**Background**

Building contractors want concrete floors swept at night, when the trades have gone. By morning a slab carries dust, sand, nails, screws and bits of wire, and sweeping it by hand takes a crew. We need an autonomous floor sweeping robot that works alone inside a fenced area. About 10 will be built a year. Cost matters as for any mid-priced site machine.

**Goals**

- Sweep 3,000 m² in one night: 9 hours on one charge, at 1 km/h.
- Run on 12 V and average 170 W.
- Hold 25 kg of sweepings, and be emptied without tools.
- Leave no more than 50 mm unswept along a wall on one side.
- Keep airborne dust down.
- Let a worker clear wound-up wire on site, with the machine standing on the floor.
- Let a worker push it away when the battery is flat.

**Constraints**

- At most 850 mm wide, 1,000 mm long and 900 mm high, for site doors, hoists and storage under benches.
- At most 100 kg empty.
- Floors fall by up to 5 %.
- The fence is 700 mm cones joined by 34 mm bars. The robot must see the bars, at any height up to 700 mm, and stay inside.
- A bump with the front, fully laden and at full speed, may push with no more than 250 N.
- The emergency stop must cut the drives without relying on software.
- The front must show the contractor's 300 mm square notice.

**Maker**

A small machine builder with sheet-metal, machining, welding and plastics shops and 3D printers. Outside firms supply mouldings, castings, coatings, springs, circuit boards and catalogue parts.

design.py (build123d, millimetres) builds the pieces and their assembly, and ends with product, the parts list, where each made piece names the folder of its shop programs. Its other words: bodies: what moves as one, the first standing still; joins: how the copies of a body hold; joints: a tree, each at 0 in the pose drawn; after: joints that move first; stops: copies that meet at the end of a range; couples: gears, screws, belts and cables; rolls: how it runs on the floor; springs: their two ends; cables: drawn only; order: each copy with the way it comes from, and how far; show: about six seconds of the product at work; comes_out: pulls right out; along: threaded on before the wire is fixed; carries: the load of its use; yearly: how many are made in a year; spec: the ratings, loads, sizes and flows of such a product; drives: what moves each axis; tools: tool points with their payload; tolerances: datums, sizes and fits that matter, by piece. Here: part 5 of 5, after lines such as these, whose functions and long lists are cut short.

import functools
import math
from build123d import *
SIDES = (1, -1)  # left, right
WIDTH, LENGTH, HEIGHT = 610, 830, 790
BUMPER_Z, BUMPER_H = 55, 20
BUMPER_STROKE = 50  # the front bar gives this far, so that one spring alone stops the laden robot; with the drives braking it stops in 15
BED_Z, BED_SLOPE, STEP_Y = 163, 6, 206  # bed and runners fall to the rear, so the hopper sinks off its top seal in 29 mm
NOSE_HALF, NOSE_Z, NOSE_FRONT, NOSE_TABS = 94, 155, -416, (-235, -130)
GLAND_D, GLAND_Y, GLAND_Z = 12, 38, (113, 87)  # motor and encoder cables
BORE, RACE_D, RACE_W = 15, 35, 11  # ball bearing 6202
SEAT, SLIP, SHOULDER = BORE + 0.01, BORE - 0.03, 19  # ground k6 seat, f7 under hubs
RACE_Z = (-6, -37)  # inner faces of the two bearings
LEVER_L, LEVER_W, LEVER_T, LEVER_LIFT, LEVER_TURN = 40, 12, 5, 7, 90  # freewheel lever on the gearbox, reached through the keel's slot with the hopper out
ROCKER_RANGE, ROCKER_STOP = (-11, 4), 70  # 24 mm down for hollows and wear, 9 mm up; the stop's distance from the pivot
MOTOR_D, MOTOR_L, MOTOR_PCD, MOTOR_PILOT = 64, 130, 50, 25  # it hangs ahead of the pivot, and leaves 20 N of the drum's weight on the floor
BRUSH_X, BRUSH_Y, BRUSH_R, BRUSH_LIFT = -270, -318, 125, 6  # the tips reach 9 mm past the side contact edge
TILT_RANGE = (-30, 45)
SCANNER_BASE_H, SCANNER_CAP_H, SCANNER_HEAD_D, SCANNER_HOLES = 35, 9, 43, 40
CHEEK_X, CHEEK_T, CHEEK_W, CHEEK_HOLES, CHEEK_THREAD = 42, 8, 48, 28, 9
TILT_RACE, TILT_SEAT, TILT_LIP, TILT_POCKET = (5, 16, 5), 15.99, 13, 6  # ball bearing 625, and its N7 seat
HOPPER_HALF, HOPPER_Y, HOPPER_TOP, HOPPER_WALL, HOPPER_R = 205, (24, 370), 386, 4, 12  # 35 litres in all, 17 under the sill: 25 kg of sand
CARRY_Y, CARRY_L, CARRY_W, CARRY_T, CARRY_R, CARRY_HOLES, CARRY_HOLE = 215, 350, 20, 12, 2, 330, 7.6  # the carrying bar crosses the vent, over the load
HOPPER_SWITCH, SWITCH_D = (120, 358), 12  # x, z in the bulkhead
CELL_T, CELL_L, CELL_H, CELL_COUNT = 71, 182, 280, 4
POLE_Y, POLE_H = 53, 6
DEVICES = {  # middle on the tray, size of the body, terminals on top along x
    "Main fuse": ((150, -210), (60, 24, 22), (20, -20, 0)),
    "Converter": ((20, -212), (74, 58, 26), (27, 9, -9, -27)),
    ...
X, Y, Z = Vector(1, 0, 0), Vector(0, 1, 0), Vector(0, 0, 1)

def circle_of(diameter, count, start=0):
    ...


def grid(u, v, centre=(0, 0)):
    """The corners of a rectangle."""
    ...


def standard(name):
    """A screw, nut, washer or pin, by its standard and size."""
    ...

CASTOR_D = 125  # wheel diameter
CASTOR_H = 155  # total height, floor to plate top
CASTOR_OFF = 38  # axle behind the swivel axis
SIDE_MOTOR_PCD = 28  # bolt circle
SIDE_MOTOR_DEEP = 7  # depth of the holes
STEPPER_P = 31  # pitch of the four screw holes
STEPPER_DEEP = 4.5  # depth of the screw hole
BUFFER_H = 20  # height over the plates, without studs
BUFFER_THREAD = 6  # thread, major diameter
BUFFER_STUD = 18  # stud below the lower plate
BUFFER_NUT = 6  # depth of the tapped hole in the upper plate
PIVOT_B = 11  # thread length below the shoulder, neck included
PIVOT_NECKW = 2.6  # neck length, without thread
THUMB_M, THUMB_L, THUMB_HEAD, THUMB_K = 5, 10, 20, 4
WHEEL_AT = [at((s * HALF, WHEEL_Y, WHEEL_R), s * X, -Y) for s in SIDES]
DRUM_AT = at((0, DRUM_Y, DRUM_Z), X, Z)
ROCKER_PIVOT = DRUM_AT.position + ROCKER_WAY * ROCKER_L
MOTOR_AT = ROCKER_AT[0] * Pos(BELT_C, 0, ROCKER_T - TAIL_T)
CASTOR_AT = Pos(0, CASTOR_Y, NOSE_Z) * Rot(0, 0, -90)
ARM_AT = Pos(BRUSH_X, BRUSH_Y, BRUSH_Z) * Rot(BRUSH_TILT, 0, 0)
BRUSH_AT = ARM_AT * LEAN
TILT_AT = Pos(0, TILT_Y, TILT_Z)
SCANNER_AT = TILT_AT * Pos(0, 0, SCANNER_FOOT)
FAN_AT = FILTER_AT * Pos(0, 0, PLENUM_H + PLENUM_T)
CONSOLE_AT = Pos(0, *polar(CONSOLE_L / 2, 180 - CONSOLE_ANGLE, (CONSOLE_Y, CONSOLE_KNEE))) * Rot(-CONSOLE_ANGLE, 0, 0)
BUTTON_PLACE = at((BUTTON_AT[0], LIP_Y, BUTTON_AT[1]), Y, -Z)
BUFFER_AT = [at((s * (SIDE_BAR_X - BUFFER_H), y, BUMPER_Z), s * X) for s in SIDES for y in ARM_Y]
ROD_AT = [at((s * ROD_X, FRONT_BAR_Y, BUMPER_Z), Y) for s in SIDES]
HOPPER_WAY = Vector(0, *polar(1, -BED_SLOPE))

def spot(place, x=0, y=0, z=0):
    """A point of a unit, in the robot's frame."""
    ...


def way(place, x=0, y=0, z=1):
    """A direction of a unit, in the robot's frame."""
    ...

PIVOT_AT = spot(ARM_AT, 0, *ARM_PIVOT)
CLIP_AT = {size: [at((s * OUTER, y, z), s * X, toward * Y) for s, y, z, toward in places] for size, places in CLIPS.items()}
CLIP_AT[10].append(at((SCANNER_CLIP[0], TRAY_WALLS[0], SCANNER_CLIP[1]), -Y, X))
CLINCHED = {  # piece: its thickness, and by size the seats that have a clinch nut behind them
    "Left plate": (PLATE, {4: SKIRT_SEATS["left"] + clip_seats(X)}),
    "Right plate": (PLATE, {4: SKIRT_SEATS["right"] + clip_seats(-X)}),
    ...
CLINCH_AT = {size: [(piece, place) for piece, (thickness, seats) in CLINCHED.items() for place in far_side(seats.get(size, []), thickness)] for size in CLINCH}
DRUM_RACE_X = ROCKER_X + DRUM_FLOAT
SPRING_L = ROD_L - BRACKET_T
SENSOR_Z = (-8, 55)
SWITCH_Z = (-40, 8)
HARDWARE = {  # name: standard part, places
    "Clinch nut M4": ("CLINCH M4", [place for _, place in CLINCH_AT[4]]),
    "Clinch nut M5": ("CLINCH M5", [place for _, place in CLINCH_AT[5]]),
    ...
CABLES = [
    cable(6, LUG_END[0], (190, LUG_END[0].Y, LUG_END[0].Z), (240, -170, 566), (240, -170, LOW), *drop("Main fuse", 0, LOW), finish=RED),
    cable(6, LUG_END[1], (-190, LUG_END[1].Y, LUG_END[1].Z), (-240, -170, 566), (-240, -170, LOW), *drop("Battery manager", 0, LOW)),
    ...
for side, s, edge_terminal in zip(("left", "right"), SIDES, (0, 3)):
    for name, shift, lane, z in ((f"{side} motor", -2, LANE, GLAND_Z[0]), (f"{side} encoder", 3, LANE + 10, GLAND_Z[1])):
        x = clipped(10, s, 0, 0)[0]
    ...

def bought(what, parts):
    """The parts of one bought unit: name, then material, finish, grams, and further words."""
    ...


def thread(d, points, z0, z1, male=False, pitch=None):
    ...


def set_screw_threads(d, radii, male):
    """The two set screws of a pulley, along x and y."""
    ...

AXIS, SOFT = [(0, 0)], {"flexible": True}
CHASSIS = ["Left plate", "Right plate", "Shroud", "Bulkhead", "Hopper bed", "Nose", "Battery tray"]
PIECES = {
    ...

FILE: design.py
    **bought("heavy washer DIN 6340, 8.4 x 23 x 4, hardened", {"Wheel washer": ("steel C45", "blackened steel", 11)}),
    **{f"P-clip {size}": {"bought": f"nylon P-clip {size} mm, 10 wide, M4, black", "material": "PA6", "finish": "black plastic", **SOFT} for size in CLIP_AT},
    "Cable gland": {"bought": "GLAND M12"},
    **bought("lock nut M12 x 1.5 for a cable gland, 4 thick", {"Gland nut": ("PA6", "light grey plastic", 1, thread(GLAND_D, AXIS, 0, 4, pitch=1.5))}),
    **bought("antistatic strap, conductive rubber 20 x 90", {"Antistatic strap": ("rubber", "black rubber", 5)}),
    **bought("sweeper brush roller 190 x 400, half shell for a 20 mm shaft, nylon bristles on a plastic core", {"Brush roller": ("PA6", "black plastic", 600)}),
    **bought("sweeper side brush 250, nylon bristles on a plastic disc", {"Side brush": ("PA6", "#4a443e plastic", 290)}),
    **bought("brushed DC motor 12 V 120 W, 1900 rpm, 0.6 N m, 64 x 130, with suppressor", {
        "Drum motor": ("steel", "black paint", 1700, thread(5, circle_of(MOTOR_PCD, 4, 45), 0, -10)), "Drum motor shaft": ("steel C45", "steel", 25)}),
    **bought("timing pulley HTD 5M, 16 teeth, 15 mm belt, bore 8", {
        "Motor pulley": ("aluminium 6061", "aluminium", 23.8, set_screw_threads(4, [(4, 8.5), (4, 8.5)], False)),
        "Motor pulley set screws": ("steel 45H", "black steel", 0.6, set_screw_threads(4, [(4, 8), (4, 8)], True))}),
    **bought("timing pulley HTD 5M, 60 teeth, 15 mm belt, bore 15, keyway", {
        "Drum pulley": ("aluminium 6061", "aluminium", 398, set_screw_threads(6, [(9.8, 25), (7.5, 25)], False)),
        "Drum pulley set screws": ("steel 45H", "black steel", 4.3, set_screw_threads(6, [(9.8, 21.8), (7.5, 19.5)], True))}),
    **bought("timing belt round-tooth 5 mm, 15 wide, endless, 600 long, 120 teeth", {"Belt": ("rubber", "black rubber", 30.5, SOFT)}),
    **bought("planetary gear motor 36 mm, 12 V, 110 rpm, 1.5 N m", {
        "Side motor gearbox": ("steel and zinc", "steel", 182, thread(3, circle_of(SIDE_MOTOR_PCD, 4, 45), 0, -SIDE_MOTOR_DEEP)),
        "Side motor": ("zinc steel", "grey zinc steel", 215), "Side motor shaft": ("steel C45", "steel", 11)}),
    **bought("flanged plain bush 8 x 10 x 5.5, flange 15, plastic", {"Pivot bush": ("filled pa6 with solid lubricant", "dark grey plastic", 0.4)}),
    **bought("shoulder screw 8 x 50, M6, ISO 7379, 12.9", {
        "Pivot screw": ("alloy steel 12.9", "blackened steel", 27, thread(6, AXIS, -PIVOT_NECKW, -PIVOT_B, male=True))}),
    **bought("shoulder screw 8 x 25, M6, ISO 7379, 12.9", {
        "Rocker stop": ("alloy steel 12.9", "blackened steel", 17, thread(6, AXIS, -PIVOT_NECKW, -PIVOT_B, male=True))}),
    **bought("knurled thumb screw M5 x 10, low, head 20 x 4", {"Thumb screw": ("zinc steel", "zinc steel", 11, thread(THUMB_M, AXIS, 0, -THUMB_L, male=True))}),
    **bought("bow handle, 300 between centres, 50 high, glass-filled nylon, for M6", {"Push handle": ("PA6-GF30", "black plastic", 220)}),
    **bought("NEMA stepper motor 17, 42 x 34, D shaft 5, 0.26 N m", {
        "Stepper caps": ("die-cast aluminium", "black paint", 53, thread(3, grid(STEPPER_P, STEPPER_P), 0, -STEPPER_DEEP)),
        "Stepper stator": ("laminated steel", "black paint", 163), "Stepper shaft": ("stainless steel 303", "ground steel", 4),
        "Stepper leads": ("copper wire in pvc", "red plastic", 0.2)}),
    **bought("laser scanner 270 degrees, 10 m, class 1, 12 V 4 W, with mirror motor and encoder", {
        "Scanner base": ("aluminium", "#3c4a66 paint", 85, thread(3, [(s * SCANNER_HOLES / 2, 0) for s in SIDES], 0, 6)),
        "Scanner window": ("PC", "black plastic", 10), "Scanner cap": ("PC", "#f0642a plastic", 15), "Scanner mirror": ("aluminium", "chrome", 20)}),
    **bought("rubber tube, 8 outside, cut 11 long", {"Stop sleeve": ("rubber", "black rubber", 0.5)}),
    **bought("optical home switch, reflective, M5 barrel, 5 V", {"Home switch": ("stainless steel", "steel", 5, thread(5, AXIS, CHEEK_T, -3.5, male=True))}),
    **bought("pleated panel filter 300 x 210 x 40 in a plastic frame", {"Filter": ("PP", "#d9cfa8 plastic", 320)}),
    **bought("centrifugal fan with brushless motor 12 V 8 W, 3000 rpm", {"Fan housing": ("PBT-GF30", "black plastic", 190), "Fan impeller": ("PBT-GF30", "black plastic", 60)}),
    **bought("vibration motor 12 V 3 W, enclosed, with suppressor", {"Filter shaker": ("steel", "zinc steel", 110)}),
    **bought("lithium iron phosphate battery cell 3.2 V 160 Ah, prismatic, M8 poles", {
        "Battery cell": ("PP", "#e0c020 plastic", 5200, thread(8, [(0, s * POLE_Y) for s in SIDES], CELL_H + POLE_H, CELL_H + POLE_H - 14))}),
    **bought("ring terminal M8 for 6 mm2", {"Cable lug": ("copper", "tin", 8)}),
    **bought("ring terminal M8 with a 1 A fuse in its sleeve", {"Sense fuse": ("copper", "tin", 4)}),
    **bought("T-slot nut M6 for 30 x 30 profile, slot 8", {"Slot nut": ("mild steel", "zinc steel", 7, thread(6, AXIS, -1, -6.4))}),
    **bought("fuse holder with two bolt-down fuses on one feed, 50 and 25 A, 32 V", {"Main fuse": ("PA6", "black plastic", 60)}),
    **bought("DC converter, 9 to 18 V in, 12 V 3 A out", {"Converter": ("aluminium", "aluminium", 190)}),
    **bought("battery protection and management unit, 4 cells, 60 A, with thermistor", {"Battery manager": ("aluminium", "blue anodised aluminium", 220)}),
    **bought("fuse block with negative bus, blade fuses 5, 20 and 30 A", {"Fuse block": ("PA6", "black plastic", 130)}),
    **bought("contactor, two-pole, 50 A, coil 12 V 2 W", {"Contactor": ("PA6", "grey plastic", 190)}),
    **bought("power relay, two-pole, 30 A, coil 12 V 2 W, with terminal strip and blade fuses 25, 5, 2 and 2 A", {"Brush relay": ("PA6", "black plastic", 110)}),
    **bought("safety relay for three 8k2 contact edges, two output contacts, 12 V 1 W", {"Edge relay": ("PA6", "yellow plastic", 90)}),
    **bought("DC motor soft starter 12 V, current limit 22 A, thermal overload trip 13 A, class 10, hand reset, with a contact for stall and overload", {"Drum protector": ("aluminium", "aluminium", 110)}),
    **bought("timer relay 12 V 5 A, runs 20 s after its trigger drops", {"Shaker timer": ("PA6", "black plastic", 45)}),
    **bought("tablet computer 8 inch, 12 V 10 W, with USB and Ethernet", {"Tablet": ("PC-ABS", "black plastic", 420)}),
    **bought("emergency stop button 22 mm, 40 mm head, twist release, 2 NC", {
        "Emergency stop body": ("pa6", "black plastic", 14, thread(22, AXIS, -13, -0.5, male=True, pitch=1.5)), "Emergency stop head": ("pa6", "red plastic", 14),
        "Emergency stop nut": ("pa6", "grey plastic", 4, thread(22, AXIS, -8.1, -2, pitch=1.5)), "Emergency stop contacts": ("pa6", "grey plastic", 28)}),
    **bought("push button 22 mm, momentary, 1 NO", {"Start button": ("PA6", "green plastic", 25, thread(22, AXIS, 0, -16, male=True, pitch=1.5))}),
    **bought("charging socket 22 mm, two-pole, 25 A, with an interlock contact that the plug opens", {"Charge socket": ("zinc", "chrome", 40, thread(22, AXIS, 0, -16, male=True, pitch=1.5))}),
    **bought("battery isolator switch 22 mm, 100 A, with key", {"Isolator": ("PA6", "red plastic", 90, thread(22, AXIS, 10, -2, male=True, pitch=1.5))}),
    **bought("panel nut M22 x 1.5, 4 thick", {"Control nut": ("brass", "nickel", 8, thread(22, AXIS, 0, 4, pitch=1.5))}),
    **bought("ultrasonic distance sensor M18, 12 V, 0.05 to 1 m", {"Wall sensor": ("PBT-GF30", "black plastic", 35, thread(18, AXIS, *SENSOR_Z, male=True, pitch=1))}),
    **bought("ultrasonic switch M18, 12 V, wide beam, opens under 0.4 m", {"Rear sensor": ("PBT-GF30", "black plastic", 35, thread(18, AXIS, *SENSOR_Z, male=True, pitch=1))}),
    **bought("light barrier emitter, infrared, flat housing, 12 V, 2 m, IP67", {"Barrier emitter": ("PBT-GF30", "grey plastic", 8)}),

    **bought("light barrier receiver, flat housing, 12 V, IP67, opens when the beam is broken", {"Barrier receiver": ("PBT-GF30", "grey plastic", 8)}),
    **bought("plunger switch M12, sealed, 1 NO, 2 A", {"Hopper switch": ("brass", "nickel", 30, thread(SWITCH_D, AXIS, *SWITCH_Z, male=True, pitch=1))}),
    **bought("panel nut M12 x 1, 4 thick", {"Switch nut": ("brass", "nickel", 4, thread(SWITCH_D, AXIS, 0, 4, pitch=1))}),
    **bought("panel nut M18 x 1, 4 thick", {"Sensor nut": ("brass", "nickel", 7, thread(18, AXIS, 0, 4, pitch=1))}),
    **bought("reed switch in a housing, 1 A", {"Cover switch": ("PA6", "black plastic", 12)}),
    **bought("rubber buffer mount 20 x 20 M6, stud 18 mm and tapped hole", {
        "Buffer stud plate": ("zinc steel", "zinc steel", 8.6, thread(BUFFER_THREAD, AXIS, 0, -BUFFER_STUD, male=True)), "Buffer rubber": ("rubber, 55 shore a", "black", 5.6, SOFT),
        "Buffer tapped plate": ("zinc steel", "zinc steel", 5.8, thread(BUFFER_THREAD, AXIS, BUFFER_H, BUFFER_H - BUFFER_NUT))}),
    **bought("contact edge switch 20 x 8, 670 long, with 8k2 end resistor, self-adhesive", {"Front contact edge": ("rubber EPDM", "#252c38 rubber", 110)}),
    **bought("contact edge switch 20 x 8, 850 between two sensing corners, with 8k2 end resistor, self-adhesive", {"Side contact edge": ("rubber EPDM", "#252c38 rubber", 145)}),
}


# ---------------------------------------------------------------- bodies, joins and order
def copies(name, *numbers):
    """The named copies of a piece; all of them for a fastener, if no number is given."""
    return [f"{name}-{n}" for n in numbers or range(1, len(HARDWARE[name][1]) + 1)]


def firsts(*names):
    return [f"{name}-1" for name in names]


def put(names, direction=None, travel=60, **more):
    step = {"put": [names] if isinstance(names, str) else names, **more}
    return step if direction is None else {**step, "from": direction, "travel": travel}


def fit(name, *numbers, by=None):
    """Steps for fasteners: each comes along its own axis, and those that lie alike come together; by leads on to the outside."""
    kind, places = HARDWARE[name]
    travel = standard(kind).bounding_box().size.Z + 6
    steps = {}
    for n in numbers or range(1, len(places) + 1):
        steps.setdefault(tuple(round(v, 5) for v in way(places[n - 1])), []).append(f"{name}-{n}")
    return [put(names, path=[Vector(axis) * travel, by]) if by else put(names, axis, travel) for axis, names in steps.items()]


def group(name, *steps):
    return {"group": name, "steps": list(steps)}


def clinch_nuts(piece, size):
    return [n for n, (host, _) in enumerate(CLINCH_AT[size], 1) if host == piece]


def with_nuts(piece):
    """A piece whose clinch nuts are pressed in before it is welded or fitted."""
    return group(piece.lower(), put(f"{piece}-1"), *[step for size in CLINCHED[piece][1] for step in fit(f"Clinch nut M{size}", *clinch_nuts(piece, size))])


def bearing(n):
    return [f"Bearing inner ring-{n}", f"Bearing outer ring-{n}"]


def wheel_body(n):
    return [*(f"{name}-{n}" for name in ("Tyre", "Wheel centre", "Stub axle", "Shaft clip", "Coupling", "Wheel motor shaft", "Wheel spacer", "Wheel washer", "Wheel screw, thread lock")),
            *copies("Bearing inner ring", 2 * n - 1, 2 * n), *copies("Coupling set screw, thread lock", 2 * n - 1, 2 * n), *copies("Key", n, n + 2)]


def wheel_steps(n, out):
    four = range(4 * n - 3, 4 * n + 1)
    return [
        group(f"wheel drive {n}", put(f"Stub axle-{n}"), put(bearing(2 * n - 1), out, 80), put(bearing(2 * n), -out, 45), put(f"Shaft clip-{n}", -out, 35),
              put(f"Key-{n}", -Y, 15), put(f"Axle housing-{n}", out, 175), put(f"Bore clip-{n}", -out, 70), put(f"Coupling-{n}", -out, 70),
              put([f"Wheel motor-{n}", f"Wheel motor shaft-{n}", f"Freewheel lever-{n}"], -out, 40), *fit("Gearbox screw", *four),
              put(copies("Coupling set screw, thread lock", 2 * n - 1, 2 * n), -Y, 35), *fit("Housing plug screw, thread lock", 2 * n - 1, 2 * n)),
        put(f"@wheel drive {n}", path=[-out * 70, -Z * 170]), *fit("Housing screw, thread lock", *four),
        put(f"Wheel spacer-{n}", out, 70), put(f"Key-{n + 2}", -Y, 15), put([f"Wheel centre-{n}", f"Tyre-{n}"], out, 70),
        put(f"Wheel washer-{n}", out, 15), *fit("Wheel screw, thread lock", n)]


def buffer(n):
    return [f"Buffer {part}-{n}" for part in ("stud plate", "rubber", "tapped plate")]


BRUSH_AXIS, FACE = way(BRUSH_AT), way(CONSOLE_AT)
STEPPER = firsts("Stepper caps", "Stepper stator", "Stepper shaft", "Stepper leads")
SCANNER = firsts("Scanner base", "Scanner window", "Scanner cap")
ORDER = [
    # the weldment
    *[with_nuts(piece) for piece in CHASSIS],
    group("front", put("@battery tray"), put("@nose", -Z)),
    put("@left plate"), *[put(f"@{piece}", -X) for piece in ("shroud", "bulkhead", "hopper bed", "front", "right plate")],
    *[put(f"Hopper runner-{n}", path=[-s * X * 10, Y * 200]) for n, s in enumerate(SIDES, 1)],
    put(copies("Cable gland", 1, 2), X, 15), put(copies("Cable gland", 3, 4), -X, 15),
    put(copies("Gland nut", 1, 2), path=[-X * 15, -Z * 120]), put(copies("Gland nut", 3, 4), path=[X * 15, -Z * 120]),
    put("Hopper switch-1", -Y, 25), put("Switch nut-1", -Y, 45), put("Switch nut-2", Y, 15),
    put(copies("Bumper arm", 1, 2), X), put(copies("Bumper arm", 3, 4), -X), *fit("Bumper arm screw, thread lock", 1, 3, by=-Y * 30 - Z * 70), *fit("Bumper arm screw, thread lock", 2, 4, by=Y * 60),
    put(copies("Standoff", 1, 2), X), put(copies("Standoff", 3, 4), -X), *fit("Standoff screw, thread lock", 1, 3, by=-Y * 150), *fit("Standoff screw, thread lock", 2, 4, by=Y * 100),
    *fit("Post screw, thread lock", 1, 4, by=-Y * 100), *fit("Post screw, thread lock", 2, 5, by=Z * 200), *fit("Post screw, thread lock", 3, 6, by=Y * 160),
    put(copies("Hopper peg", 1, 2), Y, 160), *fit("Peg screw, thread lock", by=Y * 160),
    put(copies("Slot nut", 1, 2, 3, 4), X, 15), put(copies("Slot nut", 5, 6, 7, 8), -X, 15), put(copies("Post", 1, 2, 3, 4), Z, 200),
    put(firsts("Castor plate", "Castor fork", "Castor wheel"), -Z, 160), *[put(copies("Castor bolt", n, n + 1), path=[-Z * 21, s * X * 45, -Z * 140]) for n, s in zip((1, 3), SIDES)],
    *fit("Castor nut"),
    put(firsts("Front skirt", "Rear skirt"), -Z), put(copies("Cross strip", 1, 2), -Z), *fit("Skirt screw, thread lock", *range(1, 7)),
    put("Antistatic strap-1", -Z, 80), *fit("Antistatic screw, thread lock"),
    # wheel drives
    *wheel_steps(1, X), *wheel_steps(2, -X),
    # brush drum
    group("drum", put("Drum shaft-1"), put(bearing(5), X), put(bearing(6), -X, 20), put("Brush roller-1", Z, 30), put("Brush roller-2", -Z, 30), *fit("Roller screw, nylon patch")),
    put("@drum", -Z, 200), put(copies("Side skirt", 1, 2), -Z), put(copies("Side strip", 1, 2), -Z), *fit("Skirt screw, thread lock", *range(7, 11)),
    put("Rocker bush-1", X, 15), put("Rocker bush-2", -X, 15), put("Rocker shaft-1", X, 480), put("Rocker-1", -X, 30), *fit("Rocker screw, thread lock", 2),
    put("Rocker stop-1", -X, 45), put("Rocker stop nut-1", path=[X * 9, -Y * 15, -X * 6.5, -Z * 150]),
    group("drum drive", put("Drive rocker-1"), put(firsts("Drum motor", "Drum motor shaft"), -X), *fit("Drum motor washer"), *fit("Drum motor screw, thread lock"),
          put(firsts("Motor pulley", "Motor pulley set screws"), X, 40)),
    put("@drum drive", X, 160), *fit("Rocker screw, thread lock", 1), put("Key-5", Z, 15), put(firsts("Drum pulley", "Drum pulley set screws"), X, 40),
    put("Belt-1", in_place="wound"),  # it is endless: slipped over the pulleys while the motor is back in its slots, then drawn tight
    put("Belt guard-1", X, 150), *fit("Guard screw, nylon patch"),
    # side brush
    put(copies("Arm pillar", 1, 2), -X), *fit("Arm pillar screw, thread lock", by=-Y * 200), *fit("Lift stop screw, thread lock"),
    group("height screw", put("Height screw-1"), put("Height lock nut-1", BRUSH_AXIS, 75)),
    group("brush unit", put("Brush arm-1"), put("Pivot bush-1", -X, 15), put("Pivot bush-2", X, 15), put("@height screw", -BRUSH_AXIS, 75), put("Height lock nut-2", BRUSH_AXIS, 75),
          put(firsts("Side motor gearbox", "Side motor", "Side motor shaft"), BRUSH_AXIS, 90), *fit("Side motor screw, thread lock"),
          put("Brush hub-1", -BRUSH_AXIS, 25), *fit("Brush hub set screw, thread lock")),
    put("@brush unit", -X, 120), put("Pivot screw-1", -X, 70),
    put("Side brush-1", -BRUSH_AXIS), *fit("Side brush screw, thread lock"),
    # tilt unit
    group("scanner", put("Cradle-1"), put("Tilt pin-1", -X, 20), *fit("Cradle set screw, thread lock", 2), put([*SCANNER, "Scanner mirror-1"], Z), *fit("Scanner screw")),
    group("bearing side", put("Bearing cheek-1"), put(firsts("Tilt bearing inner ring", "Tilt bearing outer ring"), -X, 15), *fit("Tilt stop screw, thread lock"),
          put(copies("Stop sleeve", 1, 2), X, 15), put("Home switch-1", -X, 20)),
    group("tilt unit", put("Motor cheek-1"), put(STEPPER, X, 35), *fit("Stepper screw"), put("@scanner", -X, 30), *fit("Cradle set screw, thread lock", 1),
          put("@bearing side", -X, 30), put("Tilt bracket-1", -Z, 20), *fit("Cheek screw, thread lock")),
    put("@tilt unit", Z, 100), *fit("Tilt bracket screw, thread lock"),
    # fan and battery
    group("shaker", put("Shaker bar-1"), put("Filter shaker-1", Z), *fit("Shaker screw, thread lock"), put(buffer(5), Z), put(buffer(6), Z), *fit("Shaker bar screw, thread lock")),
    group("fan unit", put("Filter hood-1"), put(firsts("Fan housing", "Fan impeller"), Z), *fit("Fan bolt"), *fit("Fan nut"), put("Cable gland-5", Z, 15), put("Gland nut-5", -Z, 80),
          put("@shaker", -Z, 100), put(copies("Large washer M6", 6, 7), Z, 25), *fit("Shaker mount nut", by=Z * 10), put("Vent seal-2", -Z)),
    put("@fan unit", Z, 200), put(copies("Large washer M4", 1, 2, 3, 4), Z), *fit("Filter hood screw, nylon patch"),
    put("Sensor nut-3", Z), put("Rear sensor-1", Y, 70), put("Sensor nut-4", Y, 20),
    *[put(cell, Z, 330) for cell in copies("Battery cell", 1, 2, 3, 4)], put(copies("Busbar", 1, 2, 3) + copies("Cable lug", 1, 2), Z), put(copies("Sense fuse", 1, 2, 3, 4), Z),
    *fit("Pole spring washer"), *fit("Pole bolt"),
    group("guard", put("Pole guard-1"), put("Battery pad-1", -Z)), put("@guard", Z), put("Battery strap-1", Z, 330), *fit("Strap screw, thread lock"),
    # upper frame and electrics
    put(copies("Slot nut", 15, 16), Z, 280), put("Sensor bracket-1", -X), *fit("Sensor bracket screw"),
    put("Sensor nut-1", X, 15), put("Wall sensor-1", -X, 25), put("Sensor nut-2", -X, 65),
    group("top frame", put("Cross bar-1"), put("Slot nut-17", X, 45), put(copies("Rail", 1, 2), Y), *fit("Rail screw", 1, 2), put(copies("Slot nut", 9, 10, 11, 12), Y, 340),
          put("Cross bar-2", Y), put(copies("Slot nut", 13), -X, 220), put("Slot nut-14", X, 130), *fit("Rail screw", 3, 4)),
    put("@top frame", Z), *fit("Cross bar screw"), put("Cover switch-1", Z), *fit("Cover switch screw"),
    with_nuts("Device tray"), put("@device tray", Z), *fit("Tray screw"), put(firsts(*DEVICES), Z), *fit("Device screw"),
    group("box", put("Controller box-1"), put("End comb-1", X, 15), put("End comb-2", -X, 15), put("Rear comb-1", Y, 15), put("Front comb-1", -Y, 15)),
    put("@box", Z), *fit("Box screw"), put("Controller board-1", Z), *fit("Board screw"), put("Box gasket-1", Z), put("Box lid-1", Z), *fit("Lid screw"),
    group("console", put("Console-1"), put("Isolator-1", -FACE, 35), put("Control nut-3", FACE, 35), put(firsts("Start button", "Charge socket"), FACE, 45),
          put(copies("Control nut", 1, 2), -FACE, 35), put(firsts("Emergency stop body", "Emergency stop head"), FACE, 30), put("Emergency stop nut-1", -FACE, 20),
          put("Emergency stop contacts-1", -FACE, 12), put("Tablet pad-1", FACE), put("Tablet-1", FACE), put(copies("Tablet clamp", 1, 2), FACE), *fit("Clamp screw"), *fit("Clamp nut")),
    put("@console", path=[Y * 6 + Z * 0.5, Z * 100]), put("Push handle-1", Y), put(copies("Console screw"), Y, 70), *fit("Console foot screw"),
    *[put(f"P-clip {size}-{n}", way(place), 30) for size, places in CLIP_AT.items() for n, place in enumerate(places, 1)], *fit("Clip screw, thread lock"),
    # bumper, filter and hopper
    group("front bumper", put("Bumper bracket-1"), put(copies("Bumper rod", 1, 2), -Y), put(copies("Large washer M6", 10, 11), Y, 15), *fit("Rod screw, thread lock"),
          put(copies("Bumper spring", 1, 2), -Y, 95), put("Front bumper bar-1", -Y), *fit("Front bar screw, thread lock"), put("Front contact edge-1", -Y)),
    put("@front bumper", -Y), *fit("Bumper bracket screw, thread lock"),
    *[put(buffer(n + 1), way(place), 30) for n, place in enumerate(BUFFER_AT)],
    put("Side bumper bar-1", X), put("Side bumper bar-2", -X), *fit("Bumper bar screw, thread lock"), put("Side contact edge-1", X), put("Side contact edge-2", -X),
    put("Barrier receiver-1", -X, 20), put("Barrier emitter-1", X, 20), *fit("Barrier screw, thread lock"),
    group("door", put("Brush door-1"), put(copies("Side guide", 1, 2), -Y), put("Mouth seal-1", Y)), put("@door", HOPPER_WAY, 480), put(copies("Thumb screw", 3, 4), Y, 400),
    group("filter", put("Filter frame-1"), put("Vent seal-1", -Z), put("Filter-1", Z)), put("@filter", path=[-Z * 60, Y * 400]), put(copies("Thumb screw", 1, 2), path=[-Z * 20, Y * 400]),
    group("hopper", put("Hopper-1"), put("Hopper handle-1", Y), *fit("Handle bolt"), put(copies("Large washer M5", 1, 2), path=[-Y * 150, Z * 130]),
          put(copies("Handle nut"), path=[-Y * 150, Z * 130]), put("Carrying bar-1", path=[-Z * 100, -Y * 230]),
          put(copies("Large washer M6", 8, 9), Z), *fit("Carrying bar screw, thread lock")),
    put("@hopper", HOPPER_WAY, 380),
    put("Button spacer-1", Y), put("Turn button-1", Y), *fit("Button wave washer"), *fit("Button bolt"), put("Large washer M6-5", -Y, 16), *fit("Button nut"),
    # cover
    group("cover", put("Left panel-1"), put("Hood rib-1", -X), *fit("Cover magnet"), put("Hood-1", -X), put("Seam rib-1", -Z), put("Hood strip-1", -X), put("Hood rib-2", -X),
          put("Front panel-1", -X), put("Apron-1", -Z), put("Right panel-1", -X), put(firsts("Sign", "Sign border", "Notice plate"), Z - Y)),
    put("@cover", Z, 720), put(copies("Large washer M6", 1, 2), X, 15), put(copies("Large washer M6", 3, 4), -X, 15),
    *fit("Lower panel screw, nylon patch"), *fit("Panel washer"), *fit("Upper panel screw, nylon patch"),
]

JOINS = [
    *[[f"{piece}-1", f"{plate} plate-1", "weld"] for piece in ("Shroud", "Bulkhead", "Hopper bed", "Battery tray") for plate in ("Left", "Right")],  # MIG stitch welds
    *[[f"Hopper runner-{n}", f"{plate} plate-1", "weld"] for n, plate in enumerate(("Left", "Right"), 1)],
    *[[guide, "Brush door-1", "weld"] for guide in copies("Side guide", 1, 2)],
    ["Nose-1", "Shroud-1", "weld"], ["Nose-1", "Battery tray-1", "weld"],
    *[[f"Clinch nut M{size}-{n}", f"{piece}-1", "press"] for size, nuts in CLINCH_AT.items() for n, (piece, _) in enumerate(nuts, 1)],
    *[[ring, shaft, "press"] for ring, shaft in zip(copies("Bearing inner ring", 1, 2, 3, 4, 5, 6), ["Stub axle-1"] * 2 + ["Stub axle-2"] * 2 + ["Drum shaft-1"] * 2)],
    *[[f"{clip}-{n}", f"{seat}-{n}", "snap"] for clip, seat in (("Shaft clip", "Stub axle"), ("Bore clip", "Axle housing")) for n in (1, 2)],
    ["Tilt bearing outer ring-1", "Bearing cheek-1", "press"],
    *[[f"Stop sleeve-{n}", f"Tilt stop screw, thread lock-{n}", "press"] for n in (1, 2)],  # the rubber is stretched over the thread
    *[[bush, "Brush arm-1", "press"] for bush in copies("Pivot bush", 1, 2)],
    # foam and contact edges are self-adhesive
    ["Mouth seal-1", "Brush door-1", "glue"], ["Vent seal-1", "Filter frame-1", "glue"], ["Vent seal-2", "Filter hood-1", "glue"],
    *[[piece, "Controller box-1", "glue"] for piece in [*copies("End comb", 1, 2), *firsts("Rear comb", "Front comb")]],
    ["Tablet pad-1", "Console-1", "glue"], ["Battery pad-1", "Pole guard-1", "glue"],
    ["Front contact edge-1", "Front bumper bar-1", "glue"], *[[f"Side contact edge-{n}", f"Side bumper bar-{n}", "glue"] for n in (1, 2)],
    # the cover is solvent-cemented; sign, border and notice are taped on
    *[[a, b, "glue"] for a, b in (("Hood rib-1", "Left panel-1"), ("Hood rib-2", "Right panel-1"), ("Hood-1", "Hood rib-1"), ("Hood-1", "Seam rib-1"),
                                  ("Hood strip-1", "Seam rib-1"), ("Hood strip-1", "Hood rib-2"), ("Front panel-1", "Left panel-1"), ("Front panel-1", "Right panel-1"),
                                  ("Sign-1", "Hood-1"), ("Sign border-1", "Hood-1"), ("Notice plate-1", "Hood-1"), ("Cover magnet-1", "Left panel-1"))],
    ["Apron-1", "Front panel-1", "weld"],  # hot-air weld, from behind
]


def seats(size, diameter, *heights):
    return {"general": "ISO 2768-mK", "features": [{"at": [diameter / 2, 0, z], "size": size, "ra": 0.8} for z in heights]}


K6 = [-0.009, 0.002]  # about SEAT; both seats of a shaft are ground in one holding
TOLERANCES = {
    "Stub axle": seats(K6, SEAT, *(z + RACE_W / 2 for z in RACE_Z)),
    "Drum shaft": seats(K6, SEAT, *(s * (DRUM_RACE_X + RACE_W / 2) for s in SIDES)),
    "Axle housing": seats("H7", RACE_D, RACE_Z[0] + RACE_W / 2),  # one bore for both bearings
    "Rocker": seats("H7", RACE_D, RACE_W / 2),
    "Drive rocker": seats("H7", RACE_D, RACE_W / 2),
    "Bearing cheek": seats([-0.013, 0.005], TILT_SEAT, CHEEK_T - TILT_POCKET / 2)}  # N7


def hinge(name, place, axis, on="frame", **more):
    return {"name": name, "type": "hinge", "on": on, "moves": more.pop("moves", name), "at": place, "axis": axis, **more}


product = {
    "name": "Autonomous floor sweeping robot for building sites",
    "yearly": 10,
    "pieces": PIECES,
    "bodies": {
        # The side bars and the shaker give on their rubber buffers, the buttons and the isolator's key move; all stand here with the frame,
        # as the height screw does with its arm, and the drum motor in its slots
        "frame": ["Left plate-1"],
        "left wheel": wheel_body(1),
        "right wheel": wheel_body(2),
        "left freewheel": ["Freewheel lever-1"],
        "right freewheel": ["Freewheel lever-2"],
        "front bumper": [*firsts("Front bumper bar", "Front contact edge"), *copies("Bumper rod", 1, 2), *copies("Large washer M6", 10, 11),
                         *copies("Rod screw, thread lock"), *copies("Front bar screw, thread lock")],
        "castor fork": ["Castor fork-1"],
        "castor wheel": ["Castor wheel-1"],
        "drum arm": [*firsts("Drive rocker", "Rocker", "Rocker shaft", "Drum motor", "Belt", "Belt guard"), *copies("Bearing outer ring", 5, 6), *copies("Rocker screw, thread lock"),
                     *copies("Drum motor washer"), *copies("Drum motor screw, thread lock"), *copies("Guard screw, nylon patch")],
        "brush drum": [*firsts("Drum shaft", "Drum pulley", "Drum pulley set screws"), *copies("Brush roller", 1, 2), "Key-5", *copies("Bearing inner ring", 5, 6),
                       *copies("Roller screw, nylon patch")],
        "drum motor": firsts("Drum motor shaft", "Motor pulley", "Motor pulley set screws"),
        "brush arm": [*firsts("Brush arm", "Side motor gearbox", "Side motor", "Height screw"), *copies("Height lock nut"), *copies("Pivot bush", 1, 2), *copies("Side motor screw, thread lock")],
        "side brush": [*firsts("Side brush", "Brush hub", "Brush hub set screw, thread lock", "Side motor shaft"), *copies("Side brush screw, thread lock")],
        "scanner": [*SCANNER, *firsts("Cradle", "Tilt pin", "Tilt bearing inner ring", "Stepper shaft"), *copies("Scanner screw"), *copies("Cradle set screw, thread lock")],
        "scan mirror": ["Scanner mirror-1"],
        "dust fan": ["Fan impeller-1"],
        "turn button": ["Turn button-1"],
        "hopper": [*firsts("Hopper", "Hopper handle", "Carrying bar"), *copies("Carrying bar screw, thread lock"), *copies("Large washer M6", 8, 9),
                   *copies("Handle bolt"), *copies("Large washer M5", 1, 2), *copies("Handle nut")]},
    "joins": JOINS,
    "joints": [
        hinge("left wheel", WHEEL_AT[0].position, X),
        hinge("right wheel", WHEEL_AT[1].position, X),
        *[hinge(f"{side} freewheel", place.position, -way(place), range=[0, LEVER_TURN], holds_by=[f"Wheel motor-{n}", f"Freewheel lever-{n}"])
          for n, (side, place) in enumerate(zip(("left", "right"), WHEEL_AT), 1)],
        {"name": "front bumper", "type": "slide", "on": "frame", "moves": "front bumper", "at": (0, NOSE_FRONT, BUMPER_Z), "axis": Y, "range": [0, BUMPER_STROKE]},
        hinge("castor swivel", CASTOR_AT.position, Z, moves="castor fork"),
        hinge("castor wheel", spot(CASTOR_AT, -CASTOR_OFF, 0, CASTOR_D / 2 - CASTOR_H), X, on="castor fork"),
        hinge("drum float", ROCKER_PIVOT, X, moves="drum arm", range=ROCKER_RANGE, holds_by="load"),  # the floor carries it, and it sinks into hollows
        hinge("brush drum", DRUM_AT.position, -X, on="drum arm"),
        hinge("drum motor", MOTOR_AT.position, -X, on="drum arm"),
        hinge("brush lift", PIVOT_AT, -X, moves="brush arm", range=[0, BRUSH_LIFT]),
        hinge("side brush", ARM_AT.position, BRUSH_AXIS, on="brush arm"),
        hinge("scanner tilt", TILT_AT.position, X, moves="scanner", range=TILT_RANGE),
        hinge("scan mirror", SCANNER_AT.position, Z, on="scanner"),
        hinge("dust fan", FAN_AT.position, Z),
        hinge("turn button", BUTTON_PLACE.position, Y, holds_by=["Button wave washer-1", "Turn button-1"]),
        {"name": "hopper", "type": "slide", "on": "frame", "moves": "hopper", "at": (0, HOPPER_Y[1], BED_Z), "axis": HOPPER_WAY, "range": [0, 360],
         "comes_out": True, "after": {"turn button": 90}}],
    "stops": [*[{"joint": "drum float", "at": end, "between": ["Rocker-1", "Rocker stop-1"]} for end in ROCKER_RANGE],
              {"joint": "brush lift", "at": 0, "between": ["Height screw-1", "Standoff-3"]},
              {"joint": "brush lift", "at": BRUSH_LIFT, "between": ["Brush arm-1", "Lift stop screw, thread lock-1"]},
              {"joint": "front bumper", "at": 0, "between": ["Large washer M6-10", "Bumper bracket-1"]},
              {"joint": "front bumper", "at": BUMPER_STROKE, "between": ["Front bumper bar-1", "Bumper bracket-1"]},
              *[{"joint": f"{side} freewheel", "at": end, "between": [f"Freewheel lever-{n}", f"Wheel motor-{n}"]} for n, side in enumerate(("left", "right"), 1) for end in (0, LEVER_TURN)]],
    "springs": [{"copy": f"Bumper spring-{n}", "from": ["front bumper", place.position], "to": ["frame", spot(place, z=SPRING_L)]} for n, place in enumerate(ROD_AT, 1)],
    "couples": [{"follows": "drum motor", "drive": "brush drum", "between": ["Motor pulley-1", "Drum pulley-1"], "belt": "Belt-1"}],
    "rolls": {"along": -Y, "wheels": [["left wheel", "Tyre-1"], ["right wheel", "Tyre-2"], ["castor wheel", "Castor wheel-1"]]},
    "drives": [
        *[{"joint": f"{side} wheel", "by": [f"Wheel motor-{n}", f"Wheel motor shaft-{n}"], "rated": 9, "peak": 20, "speed": 160, "brake": True} for n, side in enumerate(("left", "right"), 1)],  # 1 km/h
        {"joint": "brush drum", "by": ["Drum motor-1", "Drum motor shaft-1"], "rated": 1.5, "peak": 4, "speed": 3040},
        {"joint": "side brush", "by": ["Side motor gearbox-1", "Side motor shaft-1"], "rated": 1.5, "peak": 3, "speed": 570},
        {"joint": "scanner tilt", "by": ["Stepper caps-1", "Stepper shaft-1"], "rated": 0.2, "peak": 0.26, "speed": 40},
        {"joint": "scan mirror", "by": ["Scanner base-1", "Scanner mirror-1"], "rated": 0.002, "peak": 0.005, "speed": 14400},
        {"joint": "dust fan", "by": ["Fan housing-1", "Fan impeller-1"], "rated": 0.015, "peak": 0.03, "speed": 18000}],
    "tools": [{"on": "Hopper-1", "at": (0, CARRY_Y, BED_Z + 10), "payload_kg": 25}],  # the payload is the swept dirt
    "carries": [{"on": ["Hopper-1"], "newtons": 250}],
    "tolerances": TOLERANCES,
    "cables": CABLES,
    "order": ORDER,
    "show": [
        {"move": {"roll": 200, "brush drum": 900, "side brush": 540, "dust fan": 1800, "scan mirror": 1800, "scanner tilt": 45}, "seconds": 1.5, "steady": True},
        {"move": {"roll": 400, "brush drum": 1800, "side brush": 1080, "dust fan": 3600, "scan mirror": 3600, "scanner tilt": -30, "drum float": 3}, "seconds": 1.5, "steady": True},
        {"move": {"roll": 600, "brush drum": 2700, "side brush": 1620, "dust fan": 5400, "scan mirror": 5400, "scanner tilt": 0, "drum float": 0, "brush lift": 4}, "seconds": 1.5, "steady": True},
        {"move": {"brush lift": 0, "turn button": 90}, "seconds": 0.6},
        {"move": {"hopper": 200}, "seconds": 1}],
    "spec": {"grams": 76000, "size": [None, None, HEIGHT], "volts": 12, "watts": 170, "run_hours": 9},
}
